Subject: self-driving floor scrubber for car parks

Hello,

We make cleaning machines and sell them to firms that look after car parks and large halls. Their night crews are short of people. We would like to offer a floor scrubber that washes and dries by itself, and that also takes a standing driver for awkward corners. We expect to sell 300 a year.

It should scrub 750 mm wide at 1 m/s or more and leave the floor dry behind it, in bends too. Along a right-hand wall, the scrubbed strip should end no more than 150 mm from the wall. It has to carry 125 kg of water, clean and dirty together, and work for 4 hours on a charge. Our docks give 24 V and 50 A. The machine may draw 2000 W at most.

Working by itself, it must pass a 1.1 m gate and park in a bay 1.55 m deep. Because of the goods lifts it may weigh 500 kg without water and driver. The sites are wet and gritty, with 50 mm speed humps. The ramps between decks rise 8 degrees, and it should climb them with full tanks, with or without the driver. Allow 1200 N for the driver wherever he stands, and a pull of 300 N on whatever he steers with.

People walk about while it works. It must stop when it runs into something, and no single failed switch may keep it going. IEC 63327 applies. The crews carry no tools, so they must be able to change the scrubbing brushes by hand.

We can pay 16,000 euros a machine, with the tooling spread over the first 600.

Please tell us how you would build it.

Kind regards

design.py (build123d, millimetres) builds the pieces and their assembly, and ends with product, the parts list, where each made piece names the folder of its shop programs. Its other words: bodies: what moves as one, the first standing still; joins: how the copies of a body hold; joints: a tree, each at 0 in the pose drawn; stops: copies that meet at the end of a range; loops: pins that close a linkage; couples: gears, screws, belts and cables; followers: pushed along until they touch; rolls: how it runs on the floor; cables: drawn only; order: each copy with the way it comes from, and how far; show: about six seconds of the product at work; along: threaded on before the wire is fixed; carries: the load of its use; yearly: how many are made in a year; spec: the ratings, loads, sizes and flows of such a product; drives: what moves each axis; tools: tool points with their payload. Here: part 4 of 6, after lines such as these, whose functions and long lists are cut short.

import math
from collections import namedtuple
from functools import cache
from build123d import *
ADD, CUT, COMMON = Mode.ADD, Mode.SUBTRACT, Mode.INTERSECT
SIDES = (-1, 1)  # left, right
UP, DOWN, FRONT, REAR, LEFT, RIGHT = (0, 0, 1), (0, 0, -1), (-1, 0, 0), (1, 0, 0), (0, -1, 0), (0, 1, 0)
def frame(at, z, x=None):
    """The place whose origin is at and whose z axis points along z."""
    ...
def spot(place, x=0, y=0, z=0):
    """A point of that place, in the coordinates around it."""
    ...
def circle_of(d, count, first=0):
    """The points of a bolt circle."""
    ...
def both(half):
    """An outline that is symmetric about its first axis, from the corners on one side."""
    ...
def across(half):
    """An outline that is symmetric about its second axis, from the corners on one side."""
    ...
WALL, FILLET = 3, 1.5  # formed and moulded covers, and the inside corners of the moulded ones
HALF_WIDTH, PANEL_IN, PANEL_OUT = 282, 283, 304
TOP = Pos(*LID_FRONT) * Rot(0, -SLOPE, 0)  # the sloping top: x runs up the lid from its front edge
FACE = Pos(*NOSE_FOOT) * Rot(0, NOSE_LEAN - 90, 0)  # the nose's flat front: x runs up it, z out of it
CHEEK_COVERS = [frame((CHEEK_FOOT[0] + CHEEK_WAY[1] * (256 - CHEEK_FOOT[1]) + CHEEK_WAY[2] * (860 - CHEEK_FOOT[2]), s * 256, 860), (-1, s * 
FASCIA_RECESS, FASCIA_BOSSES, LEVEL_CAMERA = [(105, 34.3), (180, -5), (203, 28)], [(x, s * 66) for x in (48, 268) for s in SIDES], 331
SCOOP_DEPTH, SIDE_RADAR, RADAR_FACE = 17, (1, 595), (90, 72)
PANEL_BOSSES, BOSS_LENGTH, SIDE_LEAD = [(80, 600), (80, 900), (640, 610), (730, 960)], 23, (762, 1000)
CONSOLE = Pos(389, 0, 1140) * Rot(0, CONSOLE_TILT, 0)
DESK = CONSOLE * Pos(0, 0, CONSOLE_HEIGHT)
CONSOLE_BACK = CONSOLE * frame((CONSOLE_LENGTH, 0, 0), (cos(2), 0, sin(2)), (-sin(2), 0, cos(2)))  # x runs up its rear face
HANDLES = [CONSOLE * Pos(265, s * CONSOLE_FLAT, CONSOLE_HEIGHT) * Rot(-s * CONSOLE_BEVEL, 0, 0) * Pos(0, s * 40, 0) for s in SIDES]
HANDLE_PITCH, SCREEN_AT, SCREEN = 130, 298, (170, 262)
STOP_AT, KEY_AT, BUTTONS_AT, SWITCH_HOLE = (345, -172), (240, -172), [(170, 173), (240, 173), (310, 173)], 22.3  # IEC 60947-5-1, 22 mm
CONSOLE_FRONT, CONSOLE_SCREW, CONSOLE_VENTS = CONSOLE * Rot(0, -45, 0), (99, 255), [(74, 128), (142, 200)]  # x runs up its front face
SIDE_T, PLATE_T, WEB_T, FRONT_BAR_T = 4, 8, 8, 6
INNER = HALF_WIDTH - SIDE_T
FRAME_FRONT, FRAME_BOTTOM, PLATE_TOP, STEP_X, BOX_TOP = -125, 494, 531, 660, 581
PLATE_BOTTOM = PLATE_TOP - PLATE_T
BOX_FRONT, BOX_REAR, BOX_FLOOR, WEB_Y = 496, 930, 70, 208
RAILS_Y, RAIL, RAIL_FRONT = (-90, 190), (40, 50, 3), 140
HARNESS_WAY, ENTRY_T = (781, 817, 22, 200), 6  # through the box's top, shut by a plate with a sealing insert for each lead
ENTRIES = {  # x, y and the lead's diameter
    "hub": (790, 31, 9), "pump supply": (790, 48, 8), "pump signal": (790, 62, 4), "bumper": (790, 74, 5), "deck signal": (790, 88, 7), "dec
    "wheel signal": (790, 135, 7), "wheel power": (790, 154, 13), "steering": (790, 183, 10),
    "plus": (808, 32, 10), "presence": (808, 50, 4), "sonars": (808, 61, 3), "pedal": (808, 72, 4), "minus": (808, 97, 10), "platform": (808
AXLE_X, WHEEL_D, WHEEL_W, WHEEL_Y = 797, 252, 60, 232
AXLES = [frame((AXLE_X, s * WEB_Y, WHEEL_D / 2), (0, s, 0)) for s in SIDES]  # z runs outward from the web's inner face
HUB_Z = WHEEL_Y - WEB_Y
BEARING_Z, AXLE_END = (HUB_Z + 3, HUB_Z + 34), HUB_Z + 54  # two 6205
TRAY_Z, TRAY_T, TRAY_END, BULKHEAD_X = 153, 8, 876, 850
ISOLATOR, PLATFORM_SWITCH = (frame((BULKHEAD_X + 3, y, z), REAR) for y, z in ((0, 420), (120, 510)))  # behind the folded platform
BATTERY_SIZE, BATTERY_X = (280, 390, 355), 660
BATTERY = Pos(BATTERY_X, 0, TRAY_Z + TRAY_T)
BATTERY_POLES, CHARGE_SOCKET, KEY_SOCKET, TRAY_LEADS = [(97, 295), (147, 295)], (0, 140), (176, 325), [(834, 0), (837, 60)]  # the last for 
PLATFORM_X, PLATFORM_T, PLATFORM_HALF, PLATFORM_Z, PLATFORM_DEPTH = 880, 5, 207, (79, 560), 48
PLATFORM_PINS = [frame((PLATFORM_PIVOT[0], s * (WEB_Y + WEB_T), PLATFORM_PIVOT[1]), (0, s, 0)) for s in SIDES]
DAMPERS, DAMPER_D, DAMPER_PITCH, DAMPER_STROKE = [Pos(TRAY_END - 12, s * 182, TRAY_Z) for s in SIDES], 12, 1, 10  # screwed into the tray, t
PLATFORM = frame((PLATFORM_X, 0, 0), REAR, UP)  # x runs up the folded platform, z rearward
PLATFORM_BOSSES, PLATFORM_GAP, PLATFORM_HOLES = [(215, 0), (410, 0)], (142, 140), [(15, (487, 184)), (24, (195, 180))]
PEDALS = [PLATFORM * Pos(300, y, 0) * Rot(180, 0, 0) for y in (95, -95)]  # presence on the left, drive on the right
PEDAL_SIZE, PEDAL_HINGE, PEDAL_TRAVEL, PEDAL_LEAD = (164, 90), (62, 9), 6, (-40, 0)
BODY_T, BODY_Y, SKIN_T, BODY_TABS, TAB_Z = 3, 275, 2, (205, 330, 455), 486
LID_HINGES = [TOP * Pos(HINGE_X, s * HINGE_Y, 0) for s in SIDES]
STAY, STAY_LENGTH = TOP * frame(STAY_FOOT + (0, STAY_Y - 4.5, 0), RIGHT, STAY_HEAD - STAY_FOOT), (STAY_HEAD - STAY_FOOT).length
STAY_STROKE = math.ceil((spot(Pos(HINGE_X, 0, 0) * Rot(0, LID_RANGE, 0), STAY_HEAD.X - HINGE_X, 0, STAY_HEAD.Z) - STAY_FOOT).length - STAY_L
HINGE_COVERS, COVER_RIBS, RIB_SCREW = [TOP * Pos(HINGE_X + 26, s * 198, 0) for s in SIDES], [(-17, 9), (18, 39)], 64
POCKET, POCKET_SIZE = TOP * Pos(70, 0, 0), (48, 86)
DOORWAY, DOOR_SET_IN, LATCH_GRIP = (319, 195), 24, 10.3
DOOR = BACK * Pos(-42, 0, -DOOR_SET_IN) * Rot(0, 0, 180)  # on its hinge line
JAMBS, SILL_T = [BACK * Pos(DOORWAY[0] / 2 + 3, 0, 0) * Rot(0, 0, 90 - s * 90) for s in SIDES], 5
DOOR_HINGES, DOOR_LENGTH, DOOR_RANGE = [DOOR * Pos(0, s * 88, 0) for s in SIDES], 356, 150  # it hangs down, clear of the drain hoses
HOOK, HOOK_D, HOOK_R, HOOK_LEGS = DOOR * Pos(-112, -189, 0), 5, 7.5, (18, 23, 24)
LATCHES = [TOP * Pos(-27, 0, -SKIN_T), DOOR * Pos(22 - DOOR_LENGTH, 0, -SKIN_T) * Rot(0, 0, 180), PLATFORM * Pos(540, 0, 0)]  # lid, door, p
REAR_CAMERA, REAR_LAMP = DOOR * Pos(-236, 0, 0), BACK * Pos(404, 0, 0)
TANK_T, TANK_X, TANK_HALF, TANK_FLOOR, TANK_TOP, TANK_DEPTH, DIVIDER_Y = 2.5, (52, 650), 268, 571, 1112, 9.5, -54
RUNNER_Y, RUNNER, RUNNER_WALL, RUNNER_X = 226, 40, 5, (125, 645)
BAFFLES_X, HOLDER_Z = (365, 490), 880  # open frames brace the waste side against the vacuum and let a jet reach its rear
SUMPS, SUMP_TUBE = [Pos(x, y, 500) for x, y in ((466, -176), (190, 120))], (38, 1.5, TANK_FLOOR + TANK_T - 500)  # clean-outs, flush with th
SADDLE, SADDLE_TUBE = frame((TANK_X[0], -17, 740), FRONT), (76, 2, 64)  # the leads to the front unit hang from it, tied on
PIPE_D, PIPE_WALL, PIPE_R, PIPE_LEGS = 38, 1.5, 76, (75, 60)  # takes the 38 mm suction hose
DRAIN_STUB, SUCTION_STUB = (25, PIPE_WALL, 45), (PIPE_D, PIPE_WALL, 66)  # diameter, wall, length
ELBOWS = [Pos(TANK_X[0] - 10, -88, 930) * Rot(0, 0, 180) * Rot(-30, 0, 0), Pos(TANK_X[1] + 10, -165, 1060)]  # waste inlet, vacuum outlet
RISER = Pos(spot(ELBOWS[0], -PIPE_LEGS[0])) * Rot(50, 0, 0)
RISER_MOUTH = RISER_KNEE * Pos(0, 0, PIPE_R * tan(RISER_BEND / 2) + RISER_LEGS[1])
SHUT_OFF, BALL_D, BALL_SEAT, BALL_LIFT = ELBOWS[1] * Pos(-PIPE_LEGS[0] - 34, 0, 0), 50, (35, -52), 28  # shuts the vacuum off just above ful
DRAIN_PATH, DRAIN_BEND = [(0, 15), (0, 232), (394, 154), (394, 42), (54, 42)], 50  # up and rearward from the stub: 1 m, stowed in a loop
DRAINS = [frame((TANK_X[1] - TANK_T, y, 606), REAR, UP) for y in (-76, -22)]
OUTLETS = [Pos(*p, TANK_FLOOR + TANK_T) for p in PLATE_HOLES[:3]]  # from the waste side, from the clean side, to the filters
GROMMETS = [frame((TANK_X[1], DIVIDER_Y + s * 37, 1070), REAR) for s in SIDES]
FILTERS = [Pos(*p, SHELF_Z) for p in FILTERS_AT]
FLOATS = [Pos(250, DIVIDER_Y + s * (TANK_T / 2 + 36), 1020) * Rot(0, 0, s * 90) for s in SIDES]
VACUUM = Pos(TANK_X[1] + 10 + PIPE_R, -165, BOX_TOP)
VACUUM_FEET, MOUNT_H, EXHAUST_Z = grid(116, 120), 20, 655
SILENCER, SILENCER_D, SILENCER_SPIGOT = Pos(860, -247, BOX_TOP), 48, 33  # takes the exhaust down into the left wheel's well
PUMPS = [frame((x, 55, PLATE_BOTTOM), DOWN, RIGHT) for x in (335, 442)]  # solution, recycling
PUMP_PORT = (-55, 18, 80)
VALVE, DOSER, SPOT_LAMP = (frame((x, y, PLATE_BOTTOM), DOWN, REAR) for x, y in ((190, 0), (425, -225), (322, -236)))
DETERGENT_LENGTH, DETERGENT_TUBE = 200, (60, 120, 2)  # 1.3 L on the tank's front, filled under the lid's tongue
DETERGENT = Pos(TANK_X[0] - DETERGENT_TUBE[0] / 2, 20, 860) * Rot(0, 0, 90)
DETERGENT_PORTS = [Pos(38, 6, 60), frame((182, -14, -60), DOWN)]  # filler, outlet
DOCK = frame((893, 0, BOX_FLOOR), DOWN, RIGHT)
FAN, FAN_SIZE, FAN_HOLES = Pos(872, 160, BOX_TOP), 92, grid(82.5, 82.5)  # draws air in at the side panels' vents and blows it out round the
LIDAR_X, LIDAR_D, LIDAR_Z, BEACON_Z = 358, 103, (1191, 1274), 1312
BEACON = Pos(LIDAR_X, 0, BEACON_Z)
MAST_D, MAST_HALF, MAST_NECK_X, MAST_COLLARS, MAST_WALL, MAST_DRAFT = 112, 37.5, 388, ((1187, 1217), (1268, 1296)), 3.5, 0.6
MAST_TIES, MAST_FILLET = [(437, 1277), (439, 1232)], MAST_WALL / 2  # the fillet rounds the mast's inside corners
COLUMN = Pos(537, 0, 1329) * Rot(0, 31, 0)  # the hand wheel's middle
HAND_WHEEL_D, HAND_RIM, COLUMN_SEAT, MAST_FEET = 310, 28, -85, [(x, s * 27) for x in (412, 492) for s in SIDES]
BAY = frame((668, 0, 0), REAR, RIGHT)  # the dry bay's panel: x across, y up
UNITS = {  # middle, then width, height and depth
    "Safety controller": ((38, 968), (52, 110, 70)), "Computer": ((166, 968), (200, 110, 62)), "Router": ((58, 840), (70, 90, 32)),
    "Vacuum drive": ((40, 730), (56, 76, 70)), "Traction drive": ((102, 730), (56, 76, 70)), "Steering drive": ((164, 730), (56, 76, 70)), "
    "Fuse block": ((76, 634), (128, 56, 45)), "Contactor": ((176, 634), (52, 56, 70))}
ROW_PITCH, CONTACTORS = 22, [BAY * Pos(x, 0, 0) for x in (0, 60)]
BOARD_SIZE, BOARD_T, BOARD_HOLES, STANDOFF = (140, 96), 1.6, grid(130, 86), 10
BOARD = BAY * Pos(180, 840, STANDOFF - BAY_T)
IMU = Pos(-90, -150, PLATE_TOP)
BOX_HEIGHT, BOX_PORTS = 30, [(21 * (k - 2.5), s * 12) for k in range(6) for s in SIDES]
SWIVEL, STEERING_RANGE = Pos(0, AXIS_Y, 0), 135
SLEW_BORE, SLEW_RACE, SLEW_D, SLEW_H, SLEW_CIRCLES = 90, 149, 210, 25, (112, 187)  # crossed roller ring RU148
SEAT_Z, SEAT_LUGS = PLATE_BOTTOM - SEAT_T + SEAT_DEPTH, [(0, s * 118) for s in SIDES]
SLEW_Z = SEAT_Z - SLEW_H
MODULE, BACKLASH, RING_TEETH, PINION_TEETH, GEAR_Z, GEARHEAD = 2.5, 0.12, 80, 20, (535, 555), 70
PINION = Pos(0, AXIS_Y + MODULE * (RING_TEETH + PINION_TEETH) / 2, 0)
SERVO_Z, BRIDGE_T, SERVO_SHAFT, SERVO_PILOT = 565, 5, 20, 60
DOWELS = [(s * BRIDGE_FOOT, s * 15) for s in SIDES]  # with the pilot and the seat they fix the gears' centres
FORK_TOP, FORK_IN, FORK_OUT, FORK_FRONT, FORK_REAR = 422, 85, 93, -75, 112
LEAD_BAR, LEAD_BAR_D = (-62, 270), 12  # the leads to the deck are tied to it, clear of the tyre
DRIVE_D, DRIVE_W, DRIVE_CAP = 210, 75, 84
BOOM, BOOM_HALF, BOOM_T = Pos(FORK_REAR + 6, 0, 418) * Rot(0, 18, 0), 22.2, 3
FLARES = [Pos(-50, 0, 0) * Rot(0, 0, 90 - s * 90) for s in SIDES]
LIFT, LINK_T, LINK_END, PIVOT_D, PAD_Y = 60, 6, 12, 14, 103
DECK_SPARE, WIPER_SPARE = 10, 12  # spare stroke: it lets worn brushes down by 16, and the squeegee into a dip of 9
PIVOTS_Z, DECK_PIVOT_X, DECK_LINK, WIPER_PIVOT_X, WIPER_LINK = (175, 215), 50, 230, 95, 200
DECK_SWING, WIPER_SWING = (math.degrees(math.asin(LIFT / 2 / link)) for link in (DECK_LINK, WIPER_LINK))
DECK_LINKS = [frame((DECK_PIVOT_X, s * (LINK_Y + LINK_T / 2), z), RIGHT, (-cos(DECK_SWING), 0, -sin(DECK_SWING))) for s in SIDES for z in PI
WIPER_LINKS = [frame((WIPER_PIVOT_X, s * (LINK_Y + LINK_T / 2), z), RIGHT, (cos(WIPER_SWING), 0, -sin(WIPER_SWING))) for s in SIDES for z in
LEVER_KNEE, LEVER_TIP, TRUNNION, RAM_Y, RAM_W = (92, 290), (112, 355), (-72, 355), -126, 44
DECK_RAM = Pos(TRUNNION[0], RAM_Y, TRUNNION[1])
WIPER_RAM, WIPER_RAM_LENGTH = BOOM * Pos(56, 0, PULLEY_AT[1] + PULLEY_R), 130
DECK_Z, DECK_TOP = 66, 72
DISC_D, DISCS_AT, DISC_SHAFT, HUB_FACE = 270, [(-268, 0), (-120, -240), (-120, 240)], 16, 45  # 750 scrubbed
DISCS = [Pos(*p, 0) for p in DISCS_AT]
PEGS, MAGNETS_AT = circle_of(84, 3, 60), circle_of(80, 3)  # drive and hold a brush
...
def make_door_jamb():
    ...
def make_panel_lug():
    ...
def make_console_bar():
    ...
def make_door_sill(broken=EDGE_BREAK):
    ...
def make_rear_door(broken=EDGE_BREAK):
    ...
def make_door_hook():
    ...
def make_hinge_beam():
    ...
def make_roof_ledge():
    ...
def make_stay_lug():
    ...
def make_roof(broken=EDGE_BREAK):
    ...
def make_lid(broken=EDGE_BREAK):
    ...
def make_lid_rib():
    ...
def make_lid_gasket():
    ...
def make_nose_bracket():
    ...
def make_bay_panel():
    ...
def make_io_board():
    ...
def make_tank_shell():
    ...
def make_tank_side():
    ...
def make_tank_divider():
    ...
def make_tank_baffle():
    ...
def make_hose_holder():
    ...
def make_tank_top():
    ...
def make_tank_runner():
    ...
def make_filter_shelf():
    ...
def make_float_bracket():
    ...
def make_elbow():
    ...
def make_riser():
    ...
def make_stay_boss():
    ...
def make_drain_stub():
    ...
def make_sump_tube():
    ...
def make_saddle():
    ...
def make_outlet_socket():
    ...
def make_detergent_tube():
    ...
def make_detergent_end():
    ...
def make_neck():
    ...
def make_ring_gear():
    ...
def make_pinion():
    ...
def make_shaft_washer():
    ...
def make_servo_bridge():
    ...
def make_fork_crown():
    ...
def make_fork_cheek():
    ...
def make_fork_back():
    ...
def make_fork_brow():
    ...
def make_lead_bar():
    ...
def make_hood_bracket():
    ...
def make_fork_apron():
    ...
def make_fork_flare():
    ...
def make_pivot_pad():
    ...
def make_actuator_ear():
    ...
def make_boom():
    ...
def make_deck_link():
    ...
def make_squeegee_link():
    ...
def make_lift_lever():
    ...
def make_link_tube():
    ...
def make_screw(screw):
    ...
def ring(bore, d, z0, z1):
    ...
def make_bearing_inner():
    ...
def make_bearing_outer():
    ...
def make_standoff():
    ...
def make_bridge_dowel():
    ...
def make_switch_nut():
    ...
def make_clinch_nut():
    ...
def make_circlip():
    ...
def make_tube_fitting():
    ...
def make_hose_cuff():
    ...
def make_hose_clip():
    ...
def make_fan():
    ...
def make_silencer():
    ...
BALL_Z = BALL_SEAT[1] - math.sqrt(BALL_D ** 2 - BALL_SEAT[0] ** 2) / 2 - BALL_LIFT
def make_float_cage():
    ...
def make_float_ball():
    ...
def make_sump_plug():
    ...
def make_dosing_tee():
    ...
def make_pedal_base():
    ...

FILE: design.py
def make_pedal_treadle():
    raised = Pos(PEDAL_HINGE[0], 0, PEDAL_HINGE[1]) * Rot(0, PEDAL_TRAVEL, 0)
    with BuildPart() as p:
        rod("y", -32.8, 32.8, 9.6, PEDAL_HINGE)
        pad(raised, both([(-2, 0), (-2, 32.8), (-12, 32.8), (-22, 40), (-130, 40, 8), (-130, 0)]), 4 - PEDAL_HINGE[1], 7 - PEDAL_HINGE[1])
        rod("y", -33, 33, 4.1, PEDAL_HINGE, mode=CUT)
    return p.part


def make_isolator():
    with BuildPart() as p:
        block(-42, 42, -35, 35, -43, -3, 6)
        rod("z", -3, 6, 48)
        block(-6, 6, -22, 22, 6, 20, 3)
        screw_holes("Isolator", ISOLATOR)
    return p.part


def make_platform_switch():
    with BuildPart() as p:
        rod("z", -24, PLATFORM_X - BULKHEAD_X - 5, 12)
        prism("z", 0, 4, circle_of(19.6, 6))
    return p.part


def make_platform_damper():
    with BuildPart() as p:  # it stands back in the tray, so that the tray bears the rider
        turned([(0, 0.5), (DAMPER_D / 2 - 0.5, 0.5), (DAMPER_D / 2, 1), (DAMPER_D / 2, 51.5), (DAMPER_D / 2 - 0.5, 52), (0, 52)])
        rod("z", 0, 12, 7.05, mode=CUT)
        rod("z", 12, 16.5 + DAMPER_STROKE, 9.05, mode=CUT)
    return p.part


def make_damper_plunger():
    with BuildPart() as p:
        turned([(0, -DAMPER_STROKE), (3.5, -DAMPER_STROKE, 3), (3.5, 12), (4.5, 12), (4.5, 16), (0, 16)])
    return p.part


def make_brush_drive():
    with BuildPart() as p:
        block(-45, 47, -70, 70, 0, DRIVE_HEIGHT - 14, 6)
        block(5, 25, -85, 85, 0, 4, 4)
        for x in (-40, -32, -24, -16):
            block(x - 1.5, x + 1.5, -62, 62, 0, DRIVE_HEIGHT)
        rod("z", 0, DRIVE_HEIGHT, 18, *DRIVE_PORTS)
        screw_holes("Brush drive", SWIVEL * BRUSH_DRIVE)
    return p.part


def stay_eye(x):
    rod("z", -4.2, 4.2, 26, (x, 0))
    rod("z", -5, 5, PIVOT_D, (x, 0), mode=CUT)


def make_stay_tube():
    with BuildPart() as p:
        rod("x", 12, STAY_STROKE + 40, 12)
        stay_eye(0)
        rod("x", 22, STAY_STROKE + 30, 9.1, mode=CUT)
        rod("x", 22, STAY_LENGTH, 6.1, mode=CUT)
    return p.part


def make_stay_rod():
    with BuildPart() as p:
        rod("x", 22, 30, 9)
        rod("x", 30, STAY_LENGTH - 10, 6)
        stay_eye(STAY_LENGTH)
    return p.part


def make_junction_box():
    with BuildPart() as p:
        block(-65, 65, -25, 25, 0, BOX_HEIGHT - 8, 5)
        rod("z", 0, BOX_HEIGHT, 13, *BOX_PORTS)
        screw_holes("Junction box", BOXES[1])
    return p.part


def make_manifold():
    with BuildPart() as p:
        block(-10, 10, -30, 30, 0, 4, 3)
        block(-10, 10, -12, 12, 0, 22, 3)
        rod("z", 0, 30, 11)
        rod("y", -18, 18, 9, (0, 14))
        rod("x", -16, 0, 9, (0, 14))
        screw_holes("Manifold", SWIVEL * MANIFOLD)
    return p.part


def make_insert():
    with BuildPart() as p:
        turned([(2.5, -3), (4.5, -3), (4.5, 0), (INSERT_D / 2 + 0.02, 0), (INSERT_D / 2 + 0.02, 2.5), (INSERT_D / 2 - 0.2, 2.8), (2.5, 2.8)])
    return p.part


def make_limiter():
    return ring(6.6, LIMITER_D + 0.04, -WALL, 0)


def make_cable_bush(hole=BUSH_HOLE):
    r = hole / 2
    with BuildPart() as p:
        turned([(r - 2, -7), (r - 0.4, -7), (r + 0.35, -5.5), (r + 0.35, 0), (r + 2, 0), (r + 2, 1.5), (r - 2, 1.5)])
    return p.part


def make_grommet():
    with BuildPart() as p:
        turned([(2, -8), (5.5, -8), (6.5, -5), (6.5, 0), (9, 0), (9, 3, 1), (2, 3)])
    return p.part


def make_drawstring():
    return ring(PIPE_D + 4, PIPE_D + 8, -12, -9)


def make_ring_nut():
    return ring(22, 30, 0, 4)


def make_rear_wheel():
    z0, z1, r, seat = HUB_Z, HUB_Z + WHEEL_W, WHEEL_D / 2, 25.992  # 52 K7 for 6205
    with BuildPart() as p:
        turned([(seat, z0), (38, z0), (38, z0 + 22), (98, z0 + 22), (98, z0), (r, z0, 5), (r, z1, 5), (98, z1), (98, z1 - 22), (38, z1 - 22), (38, z1), (seat, z1),
                (seat, BEARING_Z[1]), (23, BEARING_Z[1]), (23, BEARING_Z[0] + 15), (seat, BEARING_Z[0] + 15)])
    return p.part


def make_battery():
    length, width, height = BATTERY_SIZE
    with BuildPart() as p:
        block(-length / 2, length / 2, -width / 2, width / 2, 0, height, 10)
        block(length / 2, length / 2 + 28, -170, -130, 0, 4)
        block(length / 2, length / 2 + 28, 130, 170, 0, 4)
        rod("x", length / 2, length / 2 + 18, 22, *BATTERY_POLES)
        rod("x", length / 2, length / 2 + 4, 24, CHARGE_SOCKET)
        rod("x", length / 2, length / 2 + 4, 14, KEY_SOCKET)
        screw_holes("Battery", BATTERY)
    return p.part


def make_dock_contacts():
    with BuildPart() as p:
        block(-82, 82, -22, 22, 0, 6, 5)
        for s in SIDES:
            block(s * 34 - 24, s * 34 + 24, -16, 16, 6, 14, 4)
        screw_holes("Dock contacts", DOCK)
    return p.part


def make_slewing_ring_outer():
    with BuildPart() as p:
        add(ring(SLEW_RACE + 0.4, SLEW_D - 0.02, SLEW_Z, SEAT_Z))
        chamfer(p.edges().filter_by(GeomType.CIRCLE), 1)
        rod("z", SLEW_Z, SLEW_Z + 8, 14, *circle_of(SLEW_CIRCLES[1], 12, 15), mode=CUT)
        screw_holes("Slewing ring outer", SWIVEL)
    return p.part


def make_slewing_ring_inner():
    with BuildPart() as p:
        add(ring(SLEW_BORE, SLEW_RACE, SLEW_Z, SEAT_Z))
        chamfer(p.edges().filter_by(GeomType.CIRCLE), 1)
        screw_holes("Slewing ring inner", SWIVEL)
    return p.part


def make_steering_servo():
    with BuildPart() as p:
        rod("z", SERVO_Z - 3, SERVO_Z, SERVO_PILOT - 0.03)
        block(-45, 45, -45, 45, SERVO_Z, SERVO_Z + 10, 5)
        rod("z", SERVO_Z + 10, SERVO_Z + 100, 80)
        block(-30, 30, -30, 30, SERVO_Z + 100, SERVO_Z + 205, 8)
        block(-12, 12, 30, 44, SERVO_Z + 170, SERVO_Z + 195, 2)
        rod("z", SERVO_Z - 3, SERVO_Z + 25, 25.1, mode=CUT)
        screw_holes("Steering servo", PINION)
    return p.part


def keyed_shaft(name, at, d, key, z0, z1, shoulder, end):
    with BuildPart() as p:
        turned([(0, z0), (d / 2 - 0.5, z0), (d / 2 - 0.01, z0 + 0.5), (d / 2 - 0.01, z1), (shoulder / 2, z1), (shoulder / 2, end), (0, end)])
        block(d / 2 - 2, d / 2 + key / 2 - 0.5, 0.01 - key / 2, key / 2 - 0.01, z0 + 2, z1 - 2)
        screw_holes(name, at)
    return p.part


def make_steering_shaft():
    return keyed_shaft("Steering shaft", PINION, SERVO_SHAFT, 6, GEAR_Z[0] - 1.5, GEAR_Z[1] + 2, 25, SERVO_Z + 24.9)


def make_disc_shaft():
    return keyed_shaft("Disc shaft", SWIVEL * DISCS[0], DISC_SHAFT, 5, HUB_FACE - 8.5, DECK_Z - 3, 22, DECK_Z + 24.9)


def make_disc_motor():
    with BuildPart() as p:
        turned([(0, DECK_Z), (25, DECK_Z), (25, DECK_TOP), (60, DECK_TOP), (60, DECK_TOP + 6), (43, DECK_TOP + 6), (43, 112, 4), (35, 112), (35, 188, 5), (0, 188)])
        rod("z", DECK_Z, DECK_Z + 25, 22.1, mode=CUT)
        screw_holes("Disc motor", SWIVEL * DISCS[0])
    return p.part


def make_disc_brush():
    r, back = DISC_D / 2, HUB_FACE - 16
    with BuildPart() as p:
        turned([(25.15, back), (82, back), (84, 0), (r, 0), (r - 6, back), (r - 3, back), (r - 3, HUB_FACE, 3), (80, HUB_FACE), (82, HUB_FACE - 8), (62, HUB_FACE - 8), (60, HUB_FACE), (25.15, HUB_FACE)])
        rod("z", back, HUB_FACE, 12, *circle_of(144, 8), mode=CUT)  # from the trough under the nozzle down to the floor
        add(ring(60, 104, HUB_FACE - 2, HUB_FACE), mode=CUT)
        rod("z", HUB_FACE - 8, HUB_FACE, 10.4, *PEGS, mode=CUT)
    return p.part


def make_catch_ring():
    with BuildPart() as p:
        add(ring(60, 104, HUB_FACE - 2, HUB_FACE))
        rod("z", HUB_FACE - 8, HUB_FACE, 10.4, *PEGS, mode=CUT)
    return p.part


DRIVE_AXLE = frame((0, 0, DRIVE_D / 2), RIGHT)


def make_wheel_drive():
    with BuildPart() as p:
        turned(both([(0, 120), (DRIVE_CAP / 2, 120, 6), (DRIVE_CAP / 2, FORK_IN), (68, FORK_IN), (68, 66), (60, 66), (60, DRIVE_W / 2 + 0.5), (35, DRIVE_W / 2 + 0.5)]))
        screw_holes("Wheel drive", SWIVEL * DRIVE_AXLE)
    return p.part


def make_drive_wheel():
    with BuildPart() as p:
        turned(both([(35.05, DRIVE_W / 2), (DRIVE_D / 2, DRIVE_W / 2, 8)]))
    return p.part


def make_roller_drive():
    y, motor = ROLLER_Y[1] + 4, 100 - ROLLER_D / 2
    with BuildPart() as p:
        prism("y", y, y + 32, [(-27, -13, 12), (27, -13, 12), (27, motor + 28, 26), (-27, motor + 28, 26)])
        block(-50, 50, y, y + 18, DECK_TOP - ROLLER_D / 2, DECK_TOP + 6 - ROLLER_D / 2, 3)
        rod("y", y - 94, y, 46, (0, motor))
        rod("y", y, y + 20, 18.1, mode=CUT)
        screw_holes("Roller drive", SWIVEL * ROLLERS[1])
    return p.part


def make_roller_shaft():
    with BuildPart() as p:
        prism("y", ROLLER_Y[1] - 30, ROLLER_Y[1] + 0.5, circle_of(14, 6))
        rod("y", ROLLER_Y[1] + 0.5, ROLLER_Y[1] + 23.9, 18)
    return p.part


def make_roller_brush():
    with BuildPart() as p:
        rod("y", *ROLLER_Y, ROLLER_D)
        rod("y", 10.5, ROLLER_Y[0], 22)
        rod("y", 0, 48, 10.2, mode=CUT)
        prism("y", ROLLER_Y[1] - 32, ROLLER_Y[1], circle_of(14.15, 6), CUT)
    return p.part


def actuator(length, stroke):
    """A screw actuator with its motor beneath its tube; x runs from its trunnion to the rod's eye."""
    half = RAM_W / 2
    with BuildPart() as p:
        prism("x", -21, 22, [(-half, 24, 5), (-half, -67, 21), (half, -67, 21), (half, 24, 5)])
        prism("x", 22, length - 22, oblong(-20, 20, -20, 20, 6))
        rod("x", 22, min(length - 25, 117), 42, (0, -45))
        rod("x", 22, length - 22, 4, *((s * 20, z) for s in SIDES for z in (-11, 11)), mode=CUT)
        rod("x", 24, 32 + stroke, 26.1, mode=CUT)
        rod("x", 24, length, 20.1, mode=CUT)
    return p.part


def actuator_rod(length, out):
    with BuildPart() as p:
        rod("x", 24 + out, 32 + out, 26)
        rod("x", 32 + out, length + out - 8, 20)
        rod("y", -15.5, 16, 24, (length + out, 0))
        rod("y", -20, 20, PIVOT_D, (length + out, 0), mode=CUT)
    return p.part


DECK_RAM_LENGTH = LEVER_TIP[0] - TRUNNION[0]
LEVER_UP = spot(Pos(DECK_PIVOT_X, 0, PIVOTS_Z[1]) * Rot(0, 2 * DECK_SWING, 0), LEVER_TIP[0] - DECK_PIVOT_X, 0, LEVER_TIP[1] - PIVOTS_Z[1])
DECK_STROKE = math.floor(math.hypot(LEVER_UP.X - TRUNNION[0], LEVER_UP.Z - TRUNNION[1]) - DECK_RAM_LENGTH)


def make_deck_actuator():
    with BuildPart() as p:
        add(actuator(DECK_RAM_LENGTH - DECK_SPARE, DECK_STROKE + DECK_SPARE))
        prism("y", -RAM_W / 2, 5 - RAM_W / 2, [(-21, 12), (-21, 29), (-35, 45), (-56, 69, 3), (-47, 80, 3), (21, 45, 3), (7, 12)])  # the guard over its lead
        rod("y", -30, 30, PIVOT_D, mode=CUT)
    return p.part


def make_deck_rod():
    return actuator_rod(DECK_RAM_LENGTH - DECK_SPARE, DECK_SPARE)


def make_squeegee_actuator():
    with BuildPart() as p:
        add(actuator(WIPER_RAM_LENGTH, LIFT + WIPER_SPARE))
        for s in SIDES:
            rod("y", *sorted((s * 18, s * RAM_W / 2)), 16, (70, 0))
        screw_holes("Squeegee actuator", SWIVEL * WIPER_RAM)
    return p.part


def make_squeegee_rod():
    eye = WIPER_RAM_LENGTH + LIFT
    with BuildPart() as p:  # a clevis, whose slit lets the rope out from its nipple
        add(actuator_rod(WIPER_RAM_LENGTH, LIFT))
        block(eye - 4, eye + 15, -2, 2, -15, 15, mode=CUT)
    return p.part


CASTER_AXLE = (CASTER_TRAIL, BLADE_FOLD + CASTER_D / 2 - DECK_Z)


def make_caster():
    (x, z), head = CASTER_AXLE, CASTER_STEM[0] - 12
    with BuildPart() as p:
        rod("z", *CASTER_STEM, 8)
        rod("z", head, CASTER_STEM[0], 28)
        for s in SIDES:
            prism("y", *sorted((s * 8.3, s * 10.5)), [(-9, head), (9, head), (x + 8, z - 8, 7), (x - 8, z - 8, 7)])
        rod("y", -12, 12, 6, CASTER_AXLE)
    return p.part


def make_caster_wheel():
    with BuildPart() as p:
        turned(both([(3.05, 8), (CASTER_D / 2, 8, 4)]), frame((CASTER_AXLE[0], 0, CASTER_AXLE[1]), RIGHT))
    return p.part


def make_star_knob():
    with BuildPart() as p:
        turned([(0, -18), (4, -18), (4, 0), (10, 0), (7, 12), (7, 50), (18, 54), (18, 66, 4), (0, 66)])
        rod("z", 48, 70, 9, *circle_of(40, 7), mode=CUT)
    return p.part


def make_eye_bolt():
    with BuildPart() as p:
        turned([(0, -16), (4, -16), (4, 0), (10, 0), (8, 6), (0, 6)])
        with Locations(frame((0, 0, 18), RIGHT)):
            Torus(13, 4)
    return p.part


def make_nozzle():
    with BuildPart() as p:
        turned([(2, -7), (5, -7), (5, 0), (7.5, 0), (7.5, 6), (6, 6), (6, 24), (3, 24), (3, 8), (2, 8)])
    return p.part


def make_scanner():
    with BuildPart() as p:
        block(-25, 25, -25, 25, -35, 0, 4)
        chamfer(p.faces().sort_by(Axis.Z)[0].edges(), 0.5)
        turned([(0, 0), (24, 0), (24, 8), (22, 8), (19, 46, 3), (0, 46)])
        screw_holes("Scanner", SWIVEL * SCANNER)
    return p.part


def make_lamp_pod():
    face = frame((0, 0, 0), FRONT, RIGHT)
    with BuildPart() as p:
        pad(face, slot(96, 60), 32, -32, taper=6)
        for s in SIDES:
            bores([face * Pos(s * 18, 0, 0) * Rot(0, 0, 90 - s * a) * Pos(30, 0, 32) * Rot(0, 6, 0) for a in (5, 28, 51, 74, 97, 120)], 5, -70, -18)  # cooling ribs
        block(-8, 20, -22, 22, -30, -20, 3)
        pad(face, slot(86, 50), 28, 33, CUT)
        for s in SIDES:
            turned([(0, 27), (14, 27), (14, 31), (11, 31), (8, 35, 6), (0, 35)], face * Pos(s * 21, 0, 0))
        screw_holes("Lamp pod", SWIVEL * PODS[0])
    return p.part


def make_sonar():
    with BuildPart() as p:
        turned([(0, -15), (SONAR_D / 2 - 0.05, -15), (SONAR_D / 2 - 0.05, GLUE_BED), (11.5, GLUE_BED), (11.5, 3, 1.2), (0, 3)])
    return p.part


def make_drop_sensor():
    optics = Pos(0, 0, 1) * Rot(0, -DROP_TILT, 0)
    with BuildPart() as p:  # its lenses look down through the window, at the floor 90 ahead
        block(-10, 10, -18, 18, GLUE_BED, 3.5, 3)
        rod("z", -14, GLUE_BED, DROP_D - 0.1)
        block(-5, 5, -12, 12, 1.5, 4, 2, CUT)
        pad(optics, slot(10, 5, angle=90), -2.5, 4, CUT)
    return p.part


def make_bumper_switch():
    with BuildPart() as p:
        block(-10, 10, -32, 32, -3, 0, 3)
        rod("z", -17, 0, 36)
        screw_holes("Bumper switch", SWIVEL * BUMPER_SWITCH)
    return p.part


def make_lidar():
    with BuildPart() as p:
        turned([(0, LIDAR_Z[0]), (LIDAR_D / 2, LIDAR_Z[0], 1), (LIDAR_D / 2, LIDAR_Z[1], 2), (0, LIDAR_Z[1])], Pos(LIDAR_X, 0, 0))
        screw_holes("Lidar")
    return p.part


def make_beacon():
    with BuildPart() as p:
        turned([(0, -12), (11, -12), (11, 0), (29, 0), (29, 6), (35, 8), (35, 44, 7), (0, 44)])
        rod("z", 6, 22, 7, *circle_of(72, 12), mode=CUT)
    return p.part


def make_steering_sensor():
    with BuildPart() as p:
        rod("z", COLUMN_SEAT - 26, COLUMN_SEAT, 50)
        block(-31, 31, -33, 33, COLUMN_SEAT, COLUMN_SEAT + 3, 6)
        rod("z", COLUMN_SEAT + 3, COLUMN_SEAT + 12, 44)
        rod("z", COLUMN_SEAT - 23, 0, 16.05, mode=CUT)
        rod("z", COLUMN_SEAT - 23, COLUMN_SEAT - 15, 24.1, mode=CUT)
        screw_holes("Steering sensor", COLUMN)
    return p.part


def make_steering_spindle():
    with BuildPart() as p:
        rod("z", COLUMN_SEAT - 22.9, -32, 15.96)
        rod("z", COLUMN_SEAT - 22.9, COLUMN_SEAT - 15.1, 24)
        block(6.48, 10, -10, 10, -62, 0, mode=CUT)
        screw_holes("Steering spindle", COLUMN)
    return p.part

def make_hand_wheel():
    r = (HAND_WHEEL_D - HAND_RIM) / 2
    with BuildPart() as p:
        Torus(r, HAND_RIM / 2)
        turned([(0, -70), (38, -70, 3), (44, 0), (0, 0)])
        for angle in (0, 90, 270):
            pad(Rot(0, 0, angle) * Rot(0, -3, 0), both([(36, 13), (100, 22, 40), (r - 2, 21)]) if angle else both([(36, 20), (100, 32, 40), (r - 6, 31)]), -14, -3)
        rod("z", -22, 0, 20, mode=CUT)
        rod("z", -70, -61.5, 16, mode=CUT)
        prism("z", -62, -32, (discs(16).face() & oblong(-9, 6.5, -9, 9).face()), CUT)
        screw_holes("Hand wheel", COLUMN)
    return p.part


def make_grab_handle():
    half = HANDLE_PITCH / 2
    with BuildPart() as p:
        prism("y", -12, 12, across([(0, 34), (half - 10, 34, 10), (half - 10, 0), (half + 10, 0), (half + 8, 51, 22), (0, 51)]))
        fillet(p.edges().filter_by(Plane.XZ).filter_by(lambda e: e.center().Z > 1), 6)
        screw_holes("Grab handle", HANDLES[0])
    return p.part


def make_touchscreen():
    u, v = SCREEN[0] / 2, SCREEN[1] / 2
    with BuildPart() as p:
        block(-u - 4, u + 4, -v - 4, v + 4, 0, 1.5, 6)
        block(0.3 - u, u - 0.3, 0.3 - v, v - 0.3, -26, 0, 5)
    return p.part


def operator(head):
    """A 22 mm panel part: its barrel, and its head as an outline in (radius, z)."""
    with BuildPart() as p:
        turned([(0, -36), (9, -36), (9, -14), (11, -14), (11, 0), *head])
    return p.part


def make_stop_button():
    return operator([(14, 0), (14, 14), (20, 16), (20, 27, 5), (0, 29)])


def make_stop_label():
    return ring(SWITCH_HOLE, 64, 0, 1)


def make_push_button():
    return operator([(13.5, 0), (12.5, 3), (9, 3), (9, 5, 1), (0, 5)])


def make_key_switch():
    with BuildPart() as p:
        add(operator([(13.5, 0), (12.5, 7), (0, 7)]))
        prism("y", -1.2, 1.2, [(-4, 6), (4, 6), (10, 20, 4), (8, 28, 4), (-8, 28, 4), (-10, 20, 4)])
    return p.part


def make_rear_lamp():
    return operator([(20, 0), (18, 20, 3), (0, 20)])


def make_rear_camera():
    with BuildPart() as p:
        pad(Location(), oblong(-47, 47, -60, 60, 20), 0, 22, taper=30)
        prism("z", 19, 23, slot(72, 26, (0, 0), 90), CUT)
        screw_holes("Rear camera", REAR_CAMERA)
    return p.part


def make_hinge_leaf():
    with BuildPart() as p:
        block(5.5, 37, -21, 21, 0, 2.5, 2)
        for s in SIDES:
            rod("y", *sorted((s * 7.1, s * 21)), 9)
            block(0, 8, *sorted((s * 7.1, s * 21)), 0.2, 2.5)
        rod("y", -8, 8, 4)
        screw_holes("Hinge leaf", LID_HINGES[0])
    return p.part


def make_hinge_wing():
    with BuildPart() as p:
        rod("y", -7, 7, 9)
        block(-8, 0, -7, 7, -4.4, -SKIN_T)
        block(-34, -5, -21, 21, -4.4, -SKIN_T, 2)
        rod("y", -8, 8, 4.04, mode=CUT)
    return p.part


def make_door_hinge_wing():
    with BuildPart() as p:
        add(make_hinge_wing())
        block(-52, -6, -21, 21, -6, -SKIN_T, 2)
        screw_holes("Door hinge wing", DOOR_HINGES[0])
    return p.part


def make_latch_body():
    with BuildPart() as p:
        turned([(6.05, 0.3 - LATCH_GRIP), (10, 0.3 - LATCH_GRIP), (10, -6), (14, -6), (14, 0), (11, 0), (11, 9), (8.05, 9), (8.05, 4), (6.05, 4)])
    return p.part


def make_latch_cam():
    with BuildPart() as p:
        turned([(0, -LATCH_GRIP), (6, -LATCH_GRIP), (6, 4.1), (8, 4.1), (8, 9), (0, 9)])
        prism("z", -LATCH_GRIP - 3, -LATCH_GRIP, slot(44, 18, (13, 0)))
        for s in SIDES:
            prism("x", 10, 36, [(s * 3, -LATCH_GRIP), (s * 10, -LATCH_GRIP), (s * 10, -LATCH_GRIP - 3)], CUT)  # ramps that draw the lid in
        block(-5, 5, -1.2, 1.2, 6, 9, mode=CUT)
    return p.part


def make_latch_bezel():
    with BuildPart() as p:
        pad(Location(), slot(62, 44, (-4, 0)), 0, 6, taper=25)
        prism("z", 4, 6, slot(46, 30, (-4, 0)), CUT)
        rod("z", 0, 6, 22, mode=CUT)
    return p.part


def make_entry_plate():
    x0, x1, y0, y1 = HARNESS_WAY
    with BuildPart() as p:
        block(x0 - 6, x1 + 6, y0 - 11, y1 + 9, BOX_TOP, BOX_TOP + ENTRY_T, 4)
        for x, y, d in ENTRIES.values():
            rod("z", BOX_TOP, BOX_TOP + ENTRY_T, d + 0.2, (x, y), mode=CUT)
        screw_holes("Entry plate")
    return p.part


def make_pocket_handle():
    u, v = POCKET_SIZE[0] / 2 - 0.2, POCKET_SIZE[1] / 2 - 0.2
    with BuildPart() as p:
        pad(Location(), oblong(-u - 11, u + 11, -v - 12, v + 12, 7), 0, 8, taper=15)
        block(-u, u, -v, v, -10, 0, 4)
        block(2 - u, u - 2, 2 - v, v - 2, -8, 9, 3, CUT)
        block(u - 14, u, 1 - v, v - 1, 5, 8)
    return p.part


def make_depth_camera():
    with BuildPart() as p:
        block(-40, 40, -8, 8, -12, 0, 3)
        block(-CAMERA_EAR[0] - 5, CAMERA_EAR[0] + 5, -5, 5, CAMERA_EAR[2], CAMERA_EAR[1], 2)
        screw_holes("Depth camera", TILTED_CAMERA)
    return p.part


def make_level_camera():
    with BuildPart() as p:
        block(-14, 14, -45, 45, -2 * WALL, 11, 6)
        block(-10, 10, -63, 63, -2 * WALL - 3, -2 * WALL, 3)
        rod("z", 9.5, 12, 10, (0, -26), (0, 0), (0, 26), mode=CUT)
        screw_holes("Level camera", FACE * Pos(LEVEL_CAMERA, 0, 0))
    return p.part


def make_side_radar():
    u, v = RADAR_FACE[0] / 2 - 1, RADAR_FACE[1] / 2 - 1
    with BuildPart() as p:
        block(-u, u, -v, v, -WALL, 0, 8)
        block(-u - 7, u + 7, -v - 7, v + 7, -WALL - 12, -WALL, 8)
    return p.part


def make_front_radar():
    with BuildPart() as p:
        block(-20, 20, -42, 42, 0, 12, 5)
    return p.part


def make_radar_cover():
    with BuildPart() as p:
        block(-50, 50, -25, 25, 0, WALL, 8)
    return p.part


def make_head_lamp():
    with BuildPart() as p:
        prism("y", -46, 46, [(-26, 0), (-13, 26, 2), (30, 4), (30, 0)])
        prism("x", -30, 40, across([(0, 0), (46, 0), (38, 28), (0, 28)]), COMMON)
    return p.part


def make_unit(name):
    """A cased electrical unit with two mounting ears, a row of terminals, and cooling ribs or a second row."""
    at, (w, h, d) = UNITS[name]
    with BuildPart() as p:
        block(-w / 2, w / 2, -h / 2, h / 2, 0, d - 6, 3)
        block(-8, 8, -h / 2 - 11, h / 2 + 11, 0, 3, 2)
        ribs = 0 if name in ("Fuse block", "Safety controller", "Contactor") else int(w // 12)
        for k in range(ribs):
            x = (k - (ribs - 1) / 2) * 11
            block(x - 1.5, x + 1.5, 22 - h / 2, h / 2 - 4, d - 6, d)
        for row in range(1 if ribs else 2):
            block(3 - w / 2, w / 2 - 3, 3 - h / 2 + row * ROW_PITCH, 17 - h / 2 + row * ROW_PITCH, d - 6, d, 1)
        screw_holes(name, BAY * Pos(*at, 0))
    return p.part


def make_inertial_unit():
    with BuildPart() as p:
        block(-20, 20, -19, 19, 0, 22, 3)
        block(-8, 8, -32, 32, 0, 3, 2)
        screw_holes("Inertial unit", IMU)
    return p.part


def make_vacuum_motor():
    z, horn = MOUNT_H + 4, SILENCER.position - VACUUM.position
    with BuildPart() as p:
        block(-67, 67, -69, 69, MOUNT_H, z, 8)
        turned([(0, z), (45, z), (45, z + 85), (72, z + 85, 6), (72, z + 160, 14), (PIPE_D / 2, z + 165), (PIPE_D / 2, z + 195), (PIPE_D / 2 - 2, z + 195), (PIPE_D / 2 - 2, z + 150), (0, z + 150)])
        swept(PIPE_D, 0, (0, 0, z + 112), (horn.X, horn.Y, z + 112, 30), (horn.X, horn.Y, EXHAUST_Z - BOX_TOP))
        screw_holes("Vacuum motor", VACUUM)
    return p.part


def make_rubber_mount():
    with BuildPart() as p:
        rod("z", 0, MOUNT_H, 20)
        screw_holes("Rubber mount", VACUUM * Pos(*VACUUM_FEET[0], 0))
    return p.part


def make_pump():
    with BuildPart() as p:
        block(-43, 43, -49, 49, 0, 4, 5)
        rod("x", -25, 85, 62, (0, 34))
        prism("x", -80, -25, oblong(-33, 33, 3, 66, 12))
        rod("z", 60, PUMP_PORT[2], 10, *((PUMP_PORT[0], s * PUMP_PORT[1]) for s in SIDES))
        screw_holes("Pump", PUMPS[0])
    return p.part


def make_water_valve():
    with BuildPart() as p:
        block(-12, 12, -39, 39, 0, 3, 3)
        block(-18, 18, -18, 18, 3, 28, 4)
        rod("z", 28, 56, 30)
        rod("x", -36, 36, 10, (0, 16))
        screw_holes("Water valve", VALVE)
    return p.part


def make_doser():
    with BuildPart() as p:
        block(-34, 34, -10, 10, 0, 3, 3)
        prism("y", -12, 10, oblong(-21, 21, 0, 44, 6))
        rod("y", 10, 48, 32, (0, 22))
        screw_holes("Doser", DOSER)
    return p.part


def make_projection_lamp():
    with BuildPart() as p:
        block(-39, 39, -12, 12, 0, 3, 3)
        turned([(0, 0), (22, 0), (24, 30), (24, 44), (20, 44), (20, 41), (0, 41)])
        screw_holes("Projection lamp", SPOT_LAMP)
    return p.part


def make_filler_cap():
    with BuildPart() as p:
        turned([(0, -8), (12, -8), (13, -5), (13, 0), (16, 0), (16, 9, 2), (0, 9)])
    return p.part


def make_filter_head():
    with BuildPart() as p:
        turned([(0, 0), (58, 0), (58, 25), (50, 25), (50, 40), (13, 40), (13, 55), (0, 55)])
        block(-73, 73, -10, 10, 0, 5, 4)
        screw_holes("Filter head", FILTERS[0])
    return p.part


def make_filter_cartridge():
    return ring(26.1, 68, 40, 294)  # 10 inch


def make_filter_bowl():
    with BuildPart() as p:
        turned([(50, 25), (57, 25), (57, 48), (50, 52), (46, 300, 12), (0, 300), (0, 294.2), (42, 294.2, 6), (46, 46), (50, 42)])
    return p.part


def make_strainer():
    with BuildPart() as p:
        turned([(4, 2), (6, 2), (6, 12), (22, 12), (22, 64, 6), (0, 64), (0, 62), (20, 62, 4), (20, 15), (4, 15)])
    return p.part


def make_float_switch():
    with BuildPart() as p:
        block(-14, 14, -24, 24, 0, 3, 5)
        rod("z", -410, 12, 8)
        for z in (-50, -220, -390):  # full, half, low
            turned([(0, z - 14), (11, z - 14, 6), (11, z + 14, 6), (0, z + 14)])
        screw_holes("Float switch", FLOATS[0])
    return p.part


def make_filter_bag():
    r = PIPE_D / 2
    with BuildPart() as p:
        turned([(r - 0.1, -20), (r + 2, -20), (r + 2, 0), (30, 15, 10), (30, 70, 20), (0, 70), (0, 69), (29, 69, 19), (29, 15.5, 9), (r - 0.1, 1)])
    return p.part


def make_drain_hose():
    path = [(x, 0, z, DRAIN_BEND) for x, z in DRAIN_PATH]
    with BuildPart() as p:  # led out over the open door it reaches the floor, and empties the tank as a siphon
        swept(32, 24.2, *path)
        turned([(0, -2), (20, -2), (20, 20, 4), (0, 20)], frame(path[-1][:3], FRONT))
    return p.part


# ---------------------------------------------------------------- the assembly
def put(part, *places):
    """A copy of the part at each place."""
    return [place * part for group in places for place in (group if isinstance(group, list) else [group])]


def screws(screw):
    return put(make_screw(screw), *(f.seats for f in FIXINGS.values() if f.screw == screw))


def sides(y0, y1):
    """The two places of a flat side piece that fills y0 to y1 on the right."""
    return [Pos(0, -y1, 0), Pos(0, y0, 0)]


def nuts(name):
    """The places of the nuts of that name, behind the pieces that their screws pass through."""
    return [seat * Pos(0, 0, -f.grip) * Rot(180, 0, 0) for f in FIXINGS.values() if f.into == name for seat in f.seats]


LOCK_NUTS = [*nuts("Lock nut"), *seats(front(CASTERS), z=DECK_TOP - DECK_Z), *seats(SWIVEL, [(ROPE_X, 0)], DECK_Z, True)]
FITTINGS = [*seats(OUTLETS, z=-14, flip=True), *seats(OUTLETS[2], z=12)]
CUFFS = [SWIVEL * Pos(STUB_X, 0, BEAM_Z[1] + SUCTION_STUB[2]), *seats(ELBOWS, [(PIPE_R, 0)], -PIPE_R - PIPE_LEGS[1], True), VACUUM * Pos(0, 0, MOUNT_H + 199),
         *seats(SILENCER, z=EXHAUST_Z - BOX_TOP, flip=True), *seats(SILENCER, z=SILENCER_SPIGOT)]
PIVOTS = [seat for name in ("fork pivots", "deck pivots", "squeegee pivots", "stay foot", "stay head") for seat in FIXINGS[name].seats]
BEARINGS = [at * Pos(0, 0, z) for at in AXLES for z in BEARING_Z]
OPERATORS = [DESK * Pos(*at, 0) for at in (STOP_AT, KEY_AT, *BUTTONS_AT)]
RING_NUTS = [*(at * Pos(0, 0, -WALL - 4) for at in OPERATORS), REAR_LAMP * Pos(0, 0, -SKIN_T - 4), LATCHES[1] * Pos(0, 0, SKIN_T), LATCHES[2] * Pos(0, 0, PLATFORM_T),
             BEACON * Pos(0, 0, -MAST_WALL - 4.15)]

if __name__ == "__main__":
    assembly = Compound(children=[
        *put(make_chassis_side(), sides(INNER, HALF_WIDTH)),  # Chassis side
        make_chassis_floor(),  # Chassis floor-1
        *put(make_chassis_web(), sides(WEB_Y, WEB_Y + WEB_T)),  # Chassis web
        make_top_plate(),  # Top plate-1
        SWIVEL * make_bearing_seat(),  # Bearing seat-1
        make_front_bar(),  # Front bar-1
        *put(make_chassis_rail(), [Pos(0, y, PLATE_BOTTOM - RAIL[1] / 2) for y in RAILS_Y]),  # Chassis rail
        make_rear_plate(),  # Rear plate-1
        make_box_top(),  # Box top-1
        make_partition(),  # Partition-1
        make_kerb(),  # Kerb-1
        make_battery_tray(),  # Battery tray-1
        make_striker(),  # Striker-1
        make_bulkhead(),  # Bulkhead-1
        ISOLATOR * make_isolator(),  # Isolator-1
        PLATFORM_SWITCH * make_platform_switch(),  # Platform switch-1
        PLATFORM_SWITCH * Pos(0, 0, -7) * make_switch_nut(),  # Switch nut-1
        BATTERY * make_battery(),  # Battery-1
        DOCK * make_dock_contacts(),  # Dock contacts-1
        *put(make_stub_axle(), AXLES),  # Stub axle
        *put(make_bearing_inner(), BEARINGS),  # Bearing inner
        *put(make_bearing_outer(), BEARINGS),  # Bearing outer
        *put(make_bearing_spacer(), AXLES),  # Bearing spacer
        *put(make_circlip(), AXLES),  # Circlip
        *put(make_rear_wheel(), AXLES),  # Rear wheel
        *put(make_wheel_cap(), AXLES),  # Wheel cap
        *put(make_cap_badge(), AXLES),  # Cap badge
        PLATFORM * make_platform(),  # Platform-1
        PLATFORM * make_tread_mat(),  # Tread mat-1
        *put(make_platform_pin(), PLATFORM_PINS),  # Platform pin
        *put(make_platform_damper(), DAMPERS),  # Platform damper
        *put(make_damper_plunger(), DAMPERS),  # Damper plunger
        *put(make_switch_nut(), seats(DAMPERS, z=TRAY_T)),  # Damper nut
        *put(make_pedal_base(), PEDALS),  # Pedal base
        *put(make_pedal_treadle(), PEDALS),  # Pedal treadle
        PLATFORM * make_platform_cover(),  # Platform cover-1
        *put(make_platform_post(), seats(PLATFORM, PLATFORM_BOSSES, PLATFORM_T)),  # Platform post
        make_tank_shell(),  # Tank shell-1
        *put(make_tank_side(), sides(TANK_HALF - TANK_T, TANK_HALF)),  # Tank side
        Pos(0, DIVIDER_Y, 0) * make_tank_divider(),  # Tank divider-1
        *put(make_tank_baffle(), [Pos(x, 0, 0) for x in BAFFLES_X]),  # Tank baffle
        make_hose_holder(),  # Hose holder-1
        RISER * make_riser(),  # Riser-1
        FIXINGS["stay foot"].seats[0] * Pos(0, 0, -BUSH_LENGTH) * make_stay_boss(),  # Stay boss-1
        make_tank_top(),  # Tank top-1
        *put(make_tank_runner(), [Pos(0, s * RUNNER_Y, PLATE_TOP + RUNNER / 2) for s in SIDES]),  # Tank runner
        make_filter_shelf(),  # Filter shelf-1
        *put(make_float_bracket(), FLOATS),  # Float bracket
        *put(make_elbow(), ELBOWS),  # Elbow
        *put(make_drain_stub(), DRAINS),  # Drain stub
        *put(make_sump_tube(), SUMPS),  # Sump tube
        *put(make_sump_plug(), SUMPS),  # Sump plug
        SADDLE * make_saddle(),  # Saddle-1
        SHUT_OFF * make_float_cage(),  # Float cage-1
        SHUT_OFF * Pos(0, 0, BALL_Z) * make_float_ball(),  # Float ball-1
        *put(make_outlet_socket(), OUTLETS),  # Outlet socket
        *put(make_strainer(), OUTLETS[:2]),  # Strainer
        *put(make_filter_head(), FILTERS),  # Filter head
        FILTERS[0] * make_filter_cartridge(),  # Fine cartridge-1
        FILTERS[1] * make_filter_cartridge(),  # Coarse cartridge-1
        *put(make_tube_fitting(), FITTINGS),  # Tube fitting
        *put(make_filter_bowl(), FILTERS),  # Filter bowl
        *put(make_float_switch(), FLOATS),  # Float switch
        RISER * RISER_MOUTH * make_filter_bag(),  # Filter bag-1
        RISER * RISER_MOUTH * make_drawstring(),  # Drawstring-1
        *put(make_grommet(), GROMMETS, DETERGENT * DETERGENT_PORTS[1], seats(SWIVEL, DROP_LEADS, DECK_TOP)),  # Grommet
        *put(make_cable_bush(), CABLE_BUSHES),  # Cable bush
        *put(make_cable_bush(WIDE_BUSH_HOLE), WIDE_BUSHES),  # Wide cable bush
        make_entry_plate(),  # Entry plate-1
        *put(make_drain_hose(), DRAINS),  # Drain hose
        *put(make_hose_clip(), DRAINS),  # Hose clip
        *put(make_hose_cuff(), CUFFS),  # Hose cuff
        FAN * make_fan(),  # Fan-1
        VACUUM * make_vacuum_motor(),  # Vacuum motor-1
        SILENCER * make_silencer(),  # Silencer-1
        *put(make_rubber_mount(), seats(VACUUM, VACUUM_FEET)),  # Rubber mount
        *put(make_pump(), PUMPS),  # Pump
        VALVE * make_water_valve(),  # Water valve-1
        VALVE * make_dosing_tee(),  # Dosing tee-1
        DOSER * make_doser(),  # Doser-1
        SPOT_LAMP * make_projection_lamp(),  # Projection lamp-1
        DETERGENT * make_detergent_tube(),  # Detergent tube-1
        *put(make_detergent_end(), [DETERGENT * Pos(x, 0, 0) for x in (-DETERGENT_TUBE[2], DETERGENT_LENGTH)]),  # Detergent end
        DETERGENT * DETERGENT_PORTS[0] * make_filler_cap(),  # Filler cap-1
        BAY * make_bay_panel(),  # Bay panel-1
        *put(make_standoff(), seats(BOARD, BOARD_HOLES, -STANDOFF)),  # Standoff
        BOARD * make_io_board(),  # IO board-1
        BAY * Pos(*UNITS["Computer"][0]) * make_unit("Computer"),  # Computer-1
        BAY * Pos(*UNITS["Router"][0]) * make_unit("Router"),  # Router-1
        BAY * Pos(*UNITS["Traction drive"][0]) * make_unit("Traction drive"),  # Traction drive-1
        BAY * Pos(*UNITS["Steering drive"][0]) * make_unit("Steering drive"),  # Steering drive-1
        BAY * Pos(*UNITS["Vacuum drive"][0]) * make_unit("Vacuum drive"),  # Vacuum drive-1
        BAY * Pos(*UNITS["Safety controller"][0]) * make_unit("Safety controller"),  # Safety controller-1
        *put(make_unit("Contactor"), seats(CONTACTORS, [UNITS["Contactor"][0]])),  # Contactor
        BAY * Pos(*UNITS["Fuse block"][0]) * make_unit("Fuse block"),  # Fuse block-1
        BAY * Pos(*UNITS["Converter"][0]) * make_unit("Converter"),  # Converter-1
        IMU * make_inertial_unit(),  # Inertial unit-1
        make_body_side_left(),  # Body side left-1
        make_body_side_right(),  # Body side right-1
        *put(make_body_corner(), sides(BODY_Y, BODY_Y + BODY_T)),  # Body corner
        *put(make_console_lug(), [CONSOLE_FRONT * Pos(CONSOLE_SCREW[0], s * CONSOLE_SCREW[1], -WALL - 2) * Rot(90 - s * 90, 0, 0) for s in SIDES]),  # Console lug
        *put(make_camera_bracket(), CAMERA_BRACKETS),  # Camera bracket
        make_rear_wall(),  # Rear wall-1
        DOOR * make_door_sill(),  # Door sill-1
        *put(make_door_jamb(), JAMBS),  # Door jamb
        TOP * make_hinge_beam(),  # Hinge beam-1
        *put(make_roof_ledge(), [at * Rot(0, 0, 90 - s * 90) for s, at in zip(SIDES, HINGE_COVERS)]),  # Roof ledge
        CONSOLE_BACK * make_console_bar(),  # Console bar-1
        *put(make_panel_lug(), PANEL_LUGS),  # Panel lug
        *put(make_clinch_nut(), nuts("Clinch nut")),  # Clinch nut
        DOOR * make_rear_door(),  # Rear door-1
        HOOK * make_door_hook(),  # Door hook-1
        REAR_CAMERA * make_rear_camera(),  # Rear camera-1
        REAR_LAMP * make_rear_lamp(),  # Rear lamp-1
        make_side_panel_left(),  # Side panel left-1
        make_side_panel_right(),  # Side panel right-1
        *put(make_panel_post(), flanks(BODY_Y + BODY_T, PANEL_BOSSES)),  # Panel post
        *put(make_side_radar(), flanks(PANEL_OUT, [SIDE_RADAR])),  # Side radar
        *put(make_depth_camera(), SIDE_CAMERAS, TILTED_CAMERA),  # Depth camera
        CONSOLE * make_console(),  # Console-1
        *put(make_grab_handle(), HANDLES),  # Grab handle
        DESK * Pos(SCREEN_AT, 0, 0) * make_touchscreen(),  # Touchscreen-1
        OPERATORS[0] * make_stop_label(),  # Stop label-1
        OPERATORS[0] * Pos(0, 0, 1) * make_stop_button(),  # Stop button-1
        OPERATORS[1] * make_key_switch(),  # Key switch-1
        *put(make_push_button(), OPERATORS[2:]),  # Push button
        *put(make_ring_nut(), RING_NUTS),  # Ring nut
        TOP * make_roof(),  # Roof-1
        *put(make_hinge_cover(), HINGE_COVERS),  # Hinge cover
        make_mast_left(),  # Mast left-1
        make_mast_right(),  # Mast right-1
        *put(make_mast_spacer(), flanks(MAST_HALF - MAST_WALL, MAST_TIES, -1)[:2]),  # Mast spacer
        *put(make_insert(), INSERTS),  # Insert
        make_lidar(),  # Lidar-1
        BEACON * make_beacon(),  # Beacon-1
        COLUMN * make_steering_sensor(),  # Steering sensor-1
        COLUMN * make_steering_spindle(),  # Steering spindle-1
        COLUMN * make_hand_wheel(),  # Hand wheel-1
        COLUMN * make_hub_cover(),  # Hub cover-1
        TOP * make_lid(),  # Lid-1
        TOP * make_lid_rib(),  # Lid rib-1
        TOP * make_lid_gasket(),  # Lid gasket-1

        POCKET * make_pocket_handle(),  # Pocket handle-1
        TOP * make_stay_lug(),  # Stay lug-1
        STAY * make_stay_tube(),  # Stay tube-1
        STAY * make_stay_rod(),  # Stay rod-1
        *put(make_hinge_leaf(), LID_HINGES),  # Hinge leaf
        *put(make_hinge_wing(), LID_HINGES),  # Hinge wing
        *put(make_hinge_leaf(), DOOR_HINGES),  # Door hinge leaf
        *put(make_door_hinge_wing(), DOOR_HINGES),  # Door hinge wing
        *put(make_latch_body(), LATCHES),  # Latch body
        *put(make_latch_cam(), LATCHES),  # Latch cam
        LATCHES[0] * Pos(0, 0, SKIN_T) * make_latch_bezel(),  # Latch bezel-1
        make_nose(),  # Nose-1
        make_nose_floor(),  # Nose floor-1
        make_nose_bracket(),  # Nose bracket-1
        FACE * make_camera_bridge(),  # Camera bridge-1
        FACE * make_fascia(),  # Fascia-1
        *put(make_cheek_cover(), CHEEK_COVERS),  # Cheek cover
        FACE * Pos(LEVEL_CAMERA, 0, 0) * make_level_camera(),  # Level camera-1
        NOSE_RADAR * make_front_radar(),  # Front radar-1
        FRONT_RADAR * make_radar_cover(),  # Radar cover-1
        HEAD_LAMP * make_head_lamp(),  # Head lamp-1
        SWIVEL * make_slewing_ring_outer(),  # Slewing ring outer-1
        SWIVEL * make_slewing_ring_inner(),  # Slewing ring inner-1
        SWIVEL * make_ring_gear(),  # Ring gear-1
        PINION * make_servo_bridge(),  # Servo bridge-1
        *put(make_bridge_dowel(), seats(PINION, DOWELS, PLATE_BOTTOM + 1)),  # Bridge dowel
        PINION * make_steering_servo(),  # Steering servo-1
        PINION * Rot(0, 0, 180 / PINION_TEETH) * make_steering_shaft(),  # Steering shaft-1
        PINION * Rot(0, 0, 180 / PINION_TEETH) * make_pinion(),  # Pinion-1
        *put(make_shaft_washer(), FIXINGS["pinion"].seats, *(FIXINGS[f"hub {k}"].seats for k in (1, 2, 3))),  # Shaft washer
        SWIVEL * make_neck(),  # Neck-1
        SWIVEL * make_fork_crown(),  # Fork crown-1
        *put(make_fork_cheek(), front(sides(FORK_IN, FORK_OUT))),  # Fork cheek
        SWIVEL * make_fork_back(),  # Fork back-1
        SWIVEL * make_fork_brow(),  # Fork brow-1
        SWIVEL * Pos(LEAD_BAR[0], 0, LEAD_BAR[1]) * make_lead_bar(),  # Lead bar-1
        *put(make_hood_bracket(), front(HOOD_BRACKETS)),  # Hood bracket
        SWIVEL * make_fork_apron(),  # Fork apron-1
        *put(make_fork_flare(), front(FLARES)),  # Fork flare
        *put(make_pivot_pad(), front([Pos(0, -FORK_OUT, sum(PIVOTS_Z)) * Rot(180, 0, 0), Pos(0, FORK_OUT, 0)])),  # Pivot pad
        SWIVEL * make_actuator_ear(),  # Actuator ear-1
        SWIVEL * BOOM * make_boom(),  # Boom-1
        SWIVEL * DRIVE_AXLE * make_wheel_drive(),  # Wheel drive-1
        SWIVEL * DRIVE_AXLE * make_drive_wheel(),  # Drive wheel-1
        *put(make_pivot_bush(), PIVOTS),  # Pivot bush
        *put(make_long_bush(), FIXINGS["bumper rollers"].seats, FIXINGS["carrier rollers"].seats, FIXINGS["rod eye"].seats),  # Long bush
        *put(make_trunnion_bush(), FIXINGS["trunnion"].seats),  # Trunnion bush
        *put(make_deck_link(), front([DECK_LINKS[0], *DECK_LINKS[2:]])),  # Deck link
        SWIVEL * DECK_LINKS[0] * Pos(DECK_LINK - 60, 0, LINK_T / 2) * make_link_tube(),  # Link tube-1
        SWIVEL * DECK_LINKS[1] * make_lift_lever(),  # Lift lever-1
        *put(make_squeegee_link(), front(WIPER_LINKS)),  # Squeegee link
        SWIVEL * DECK_RAM * make_deck_actuator(),  # Deck actuator-1
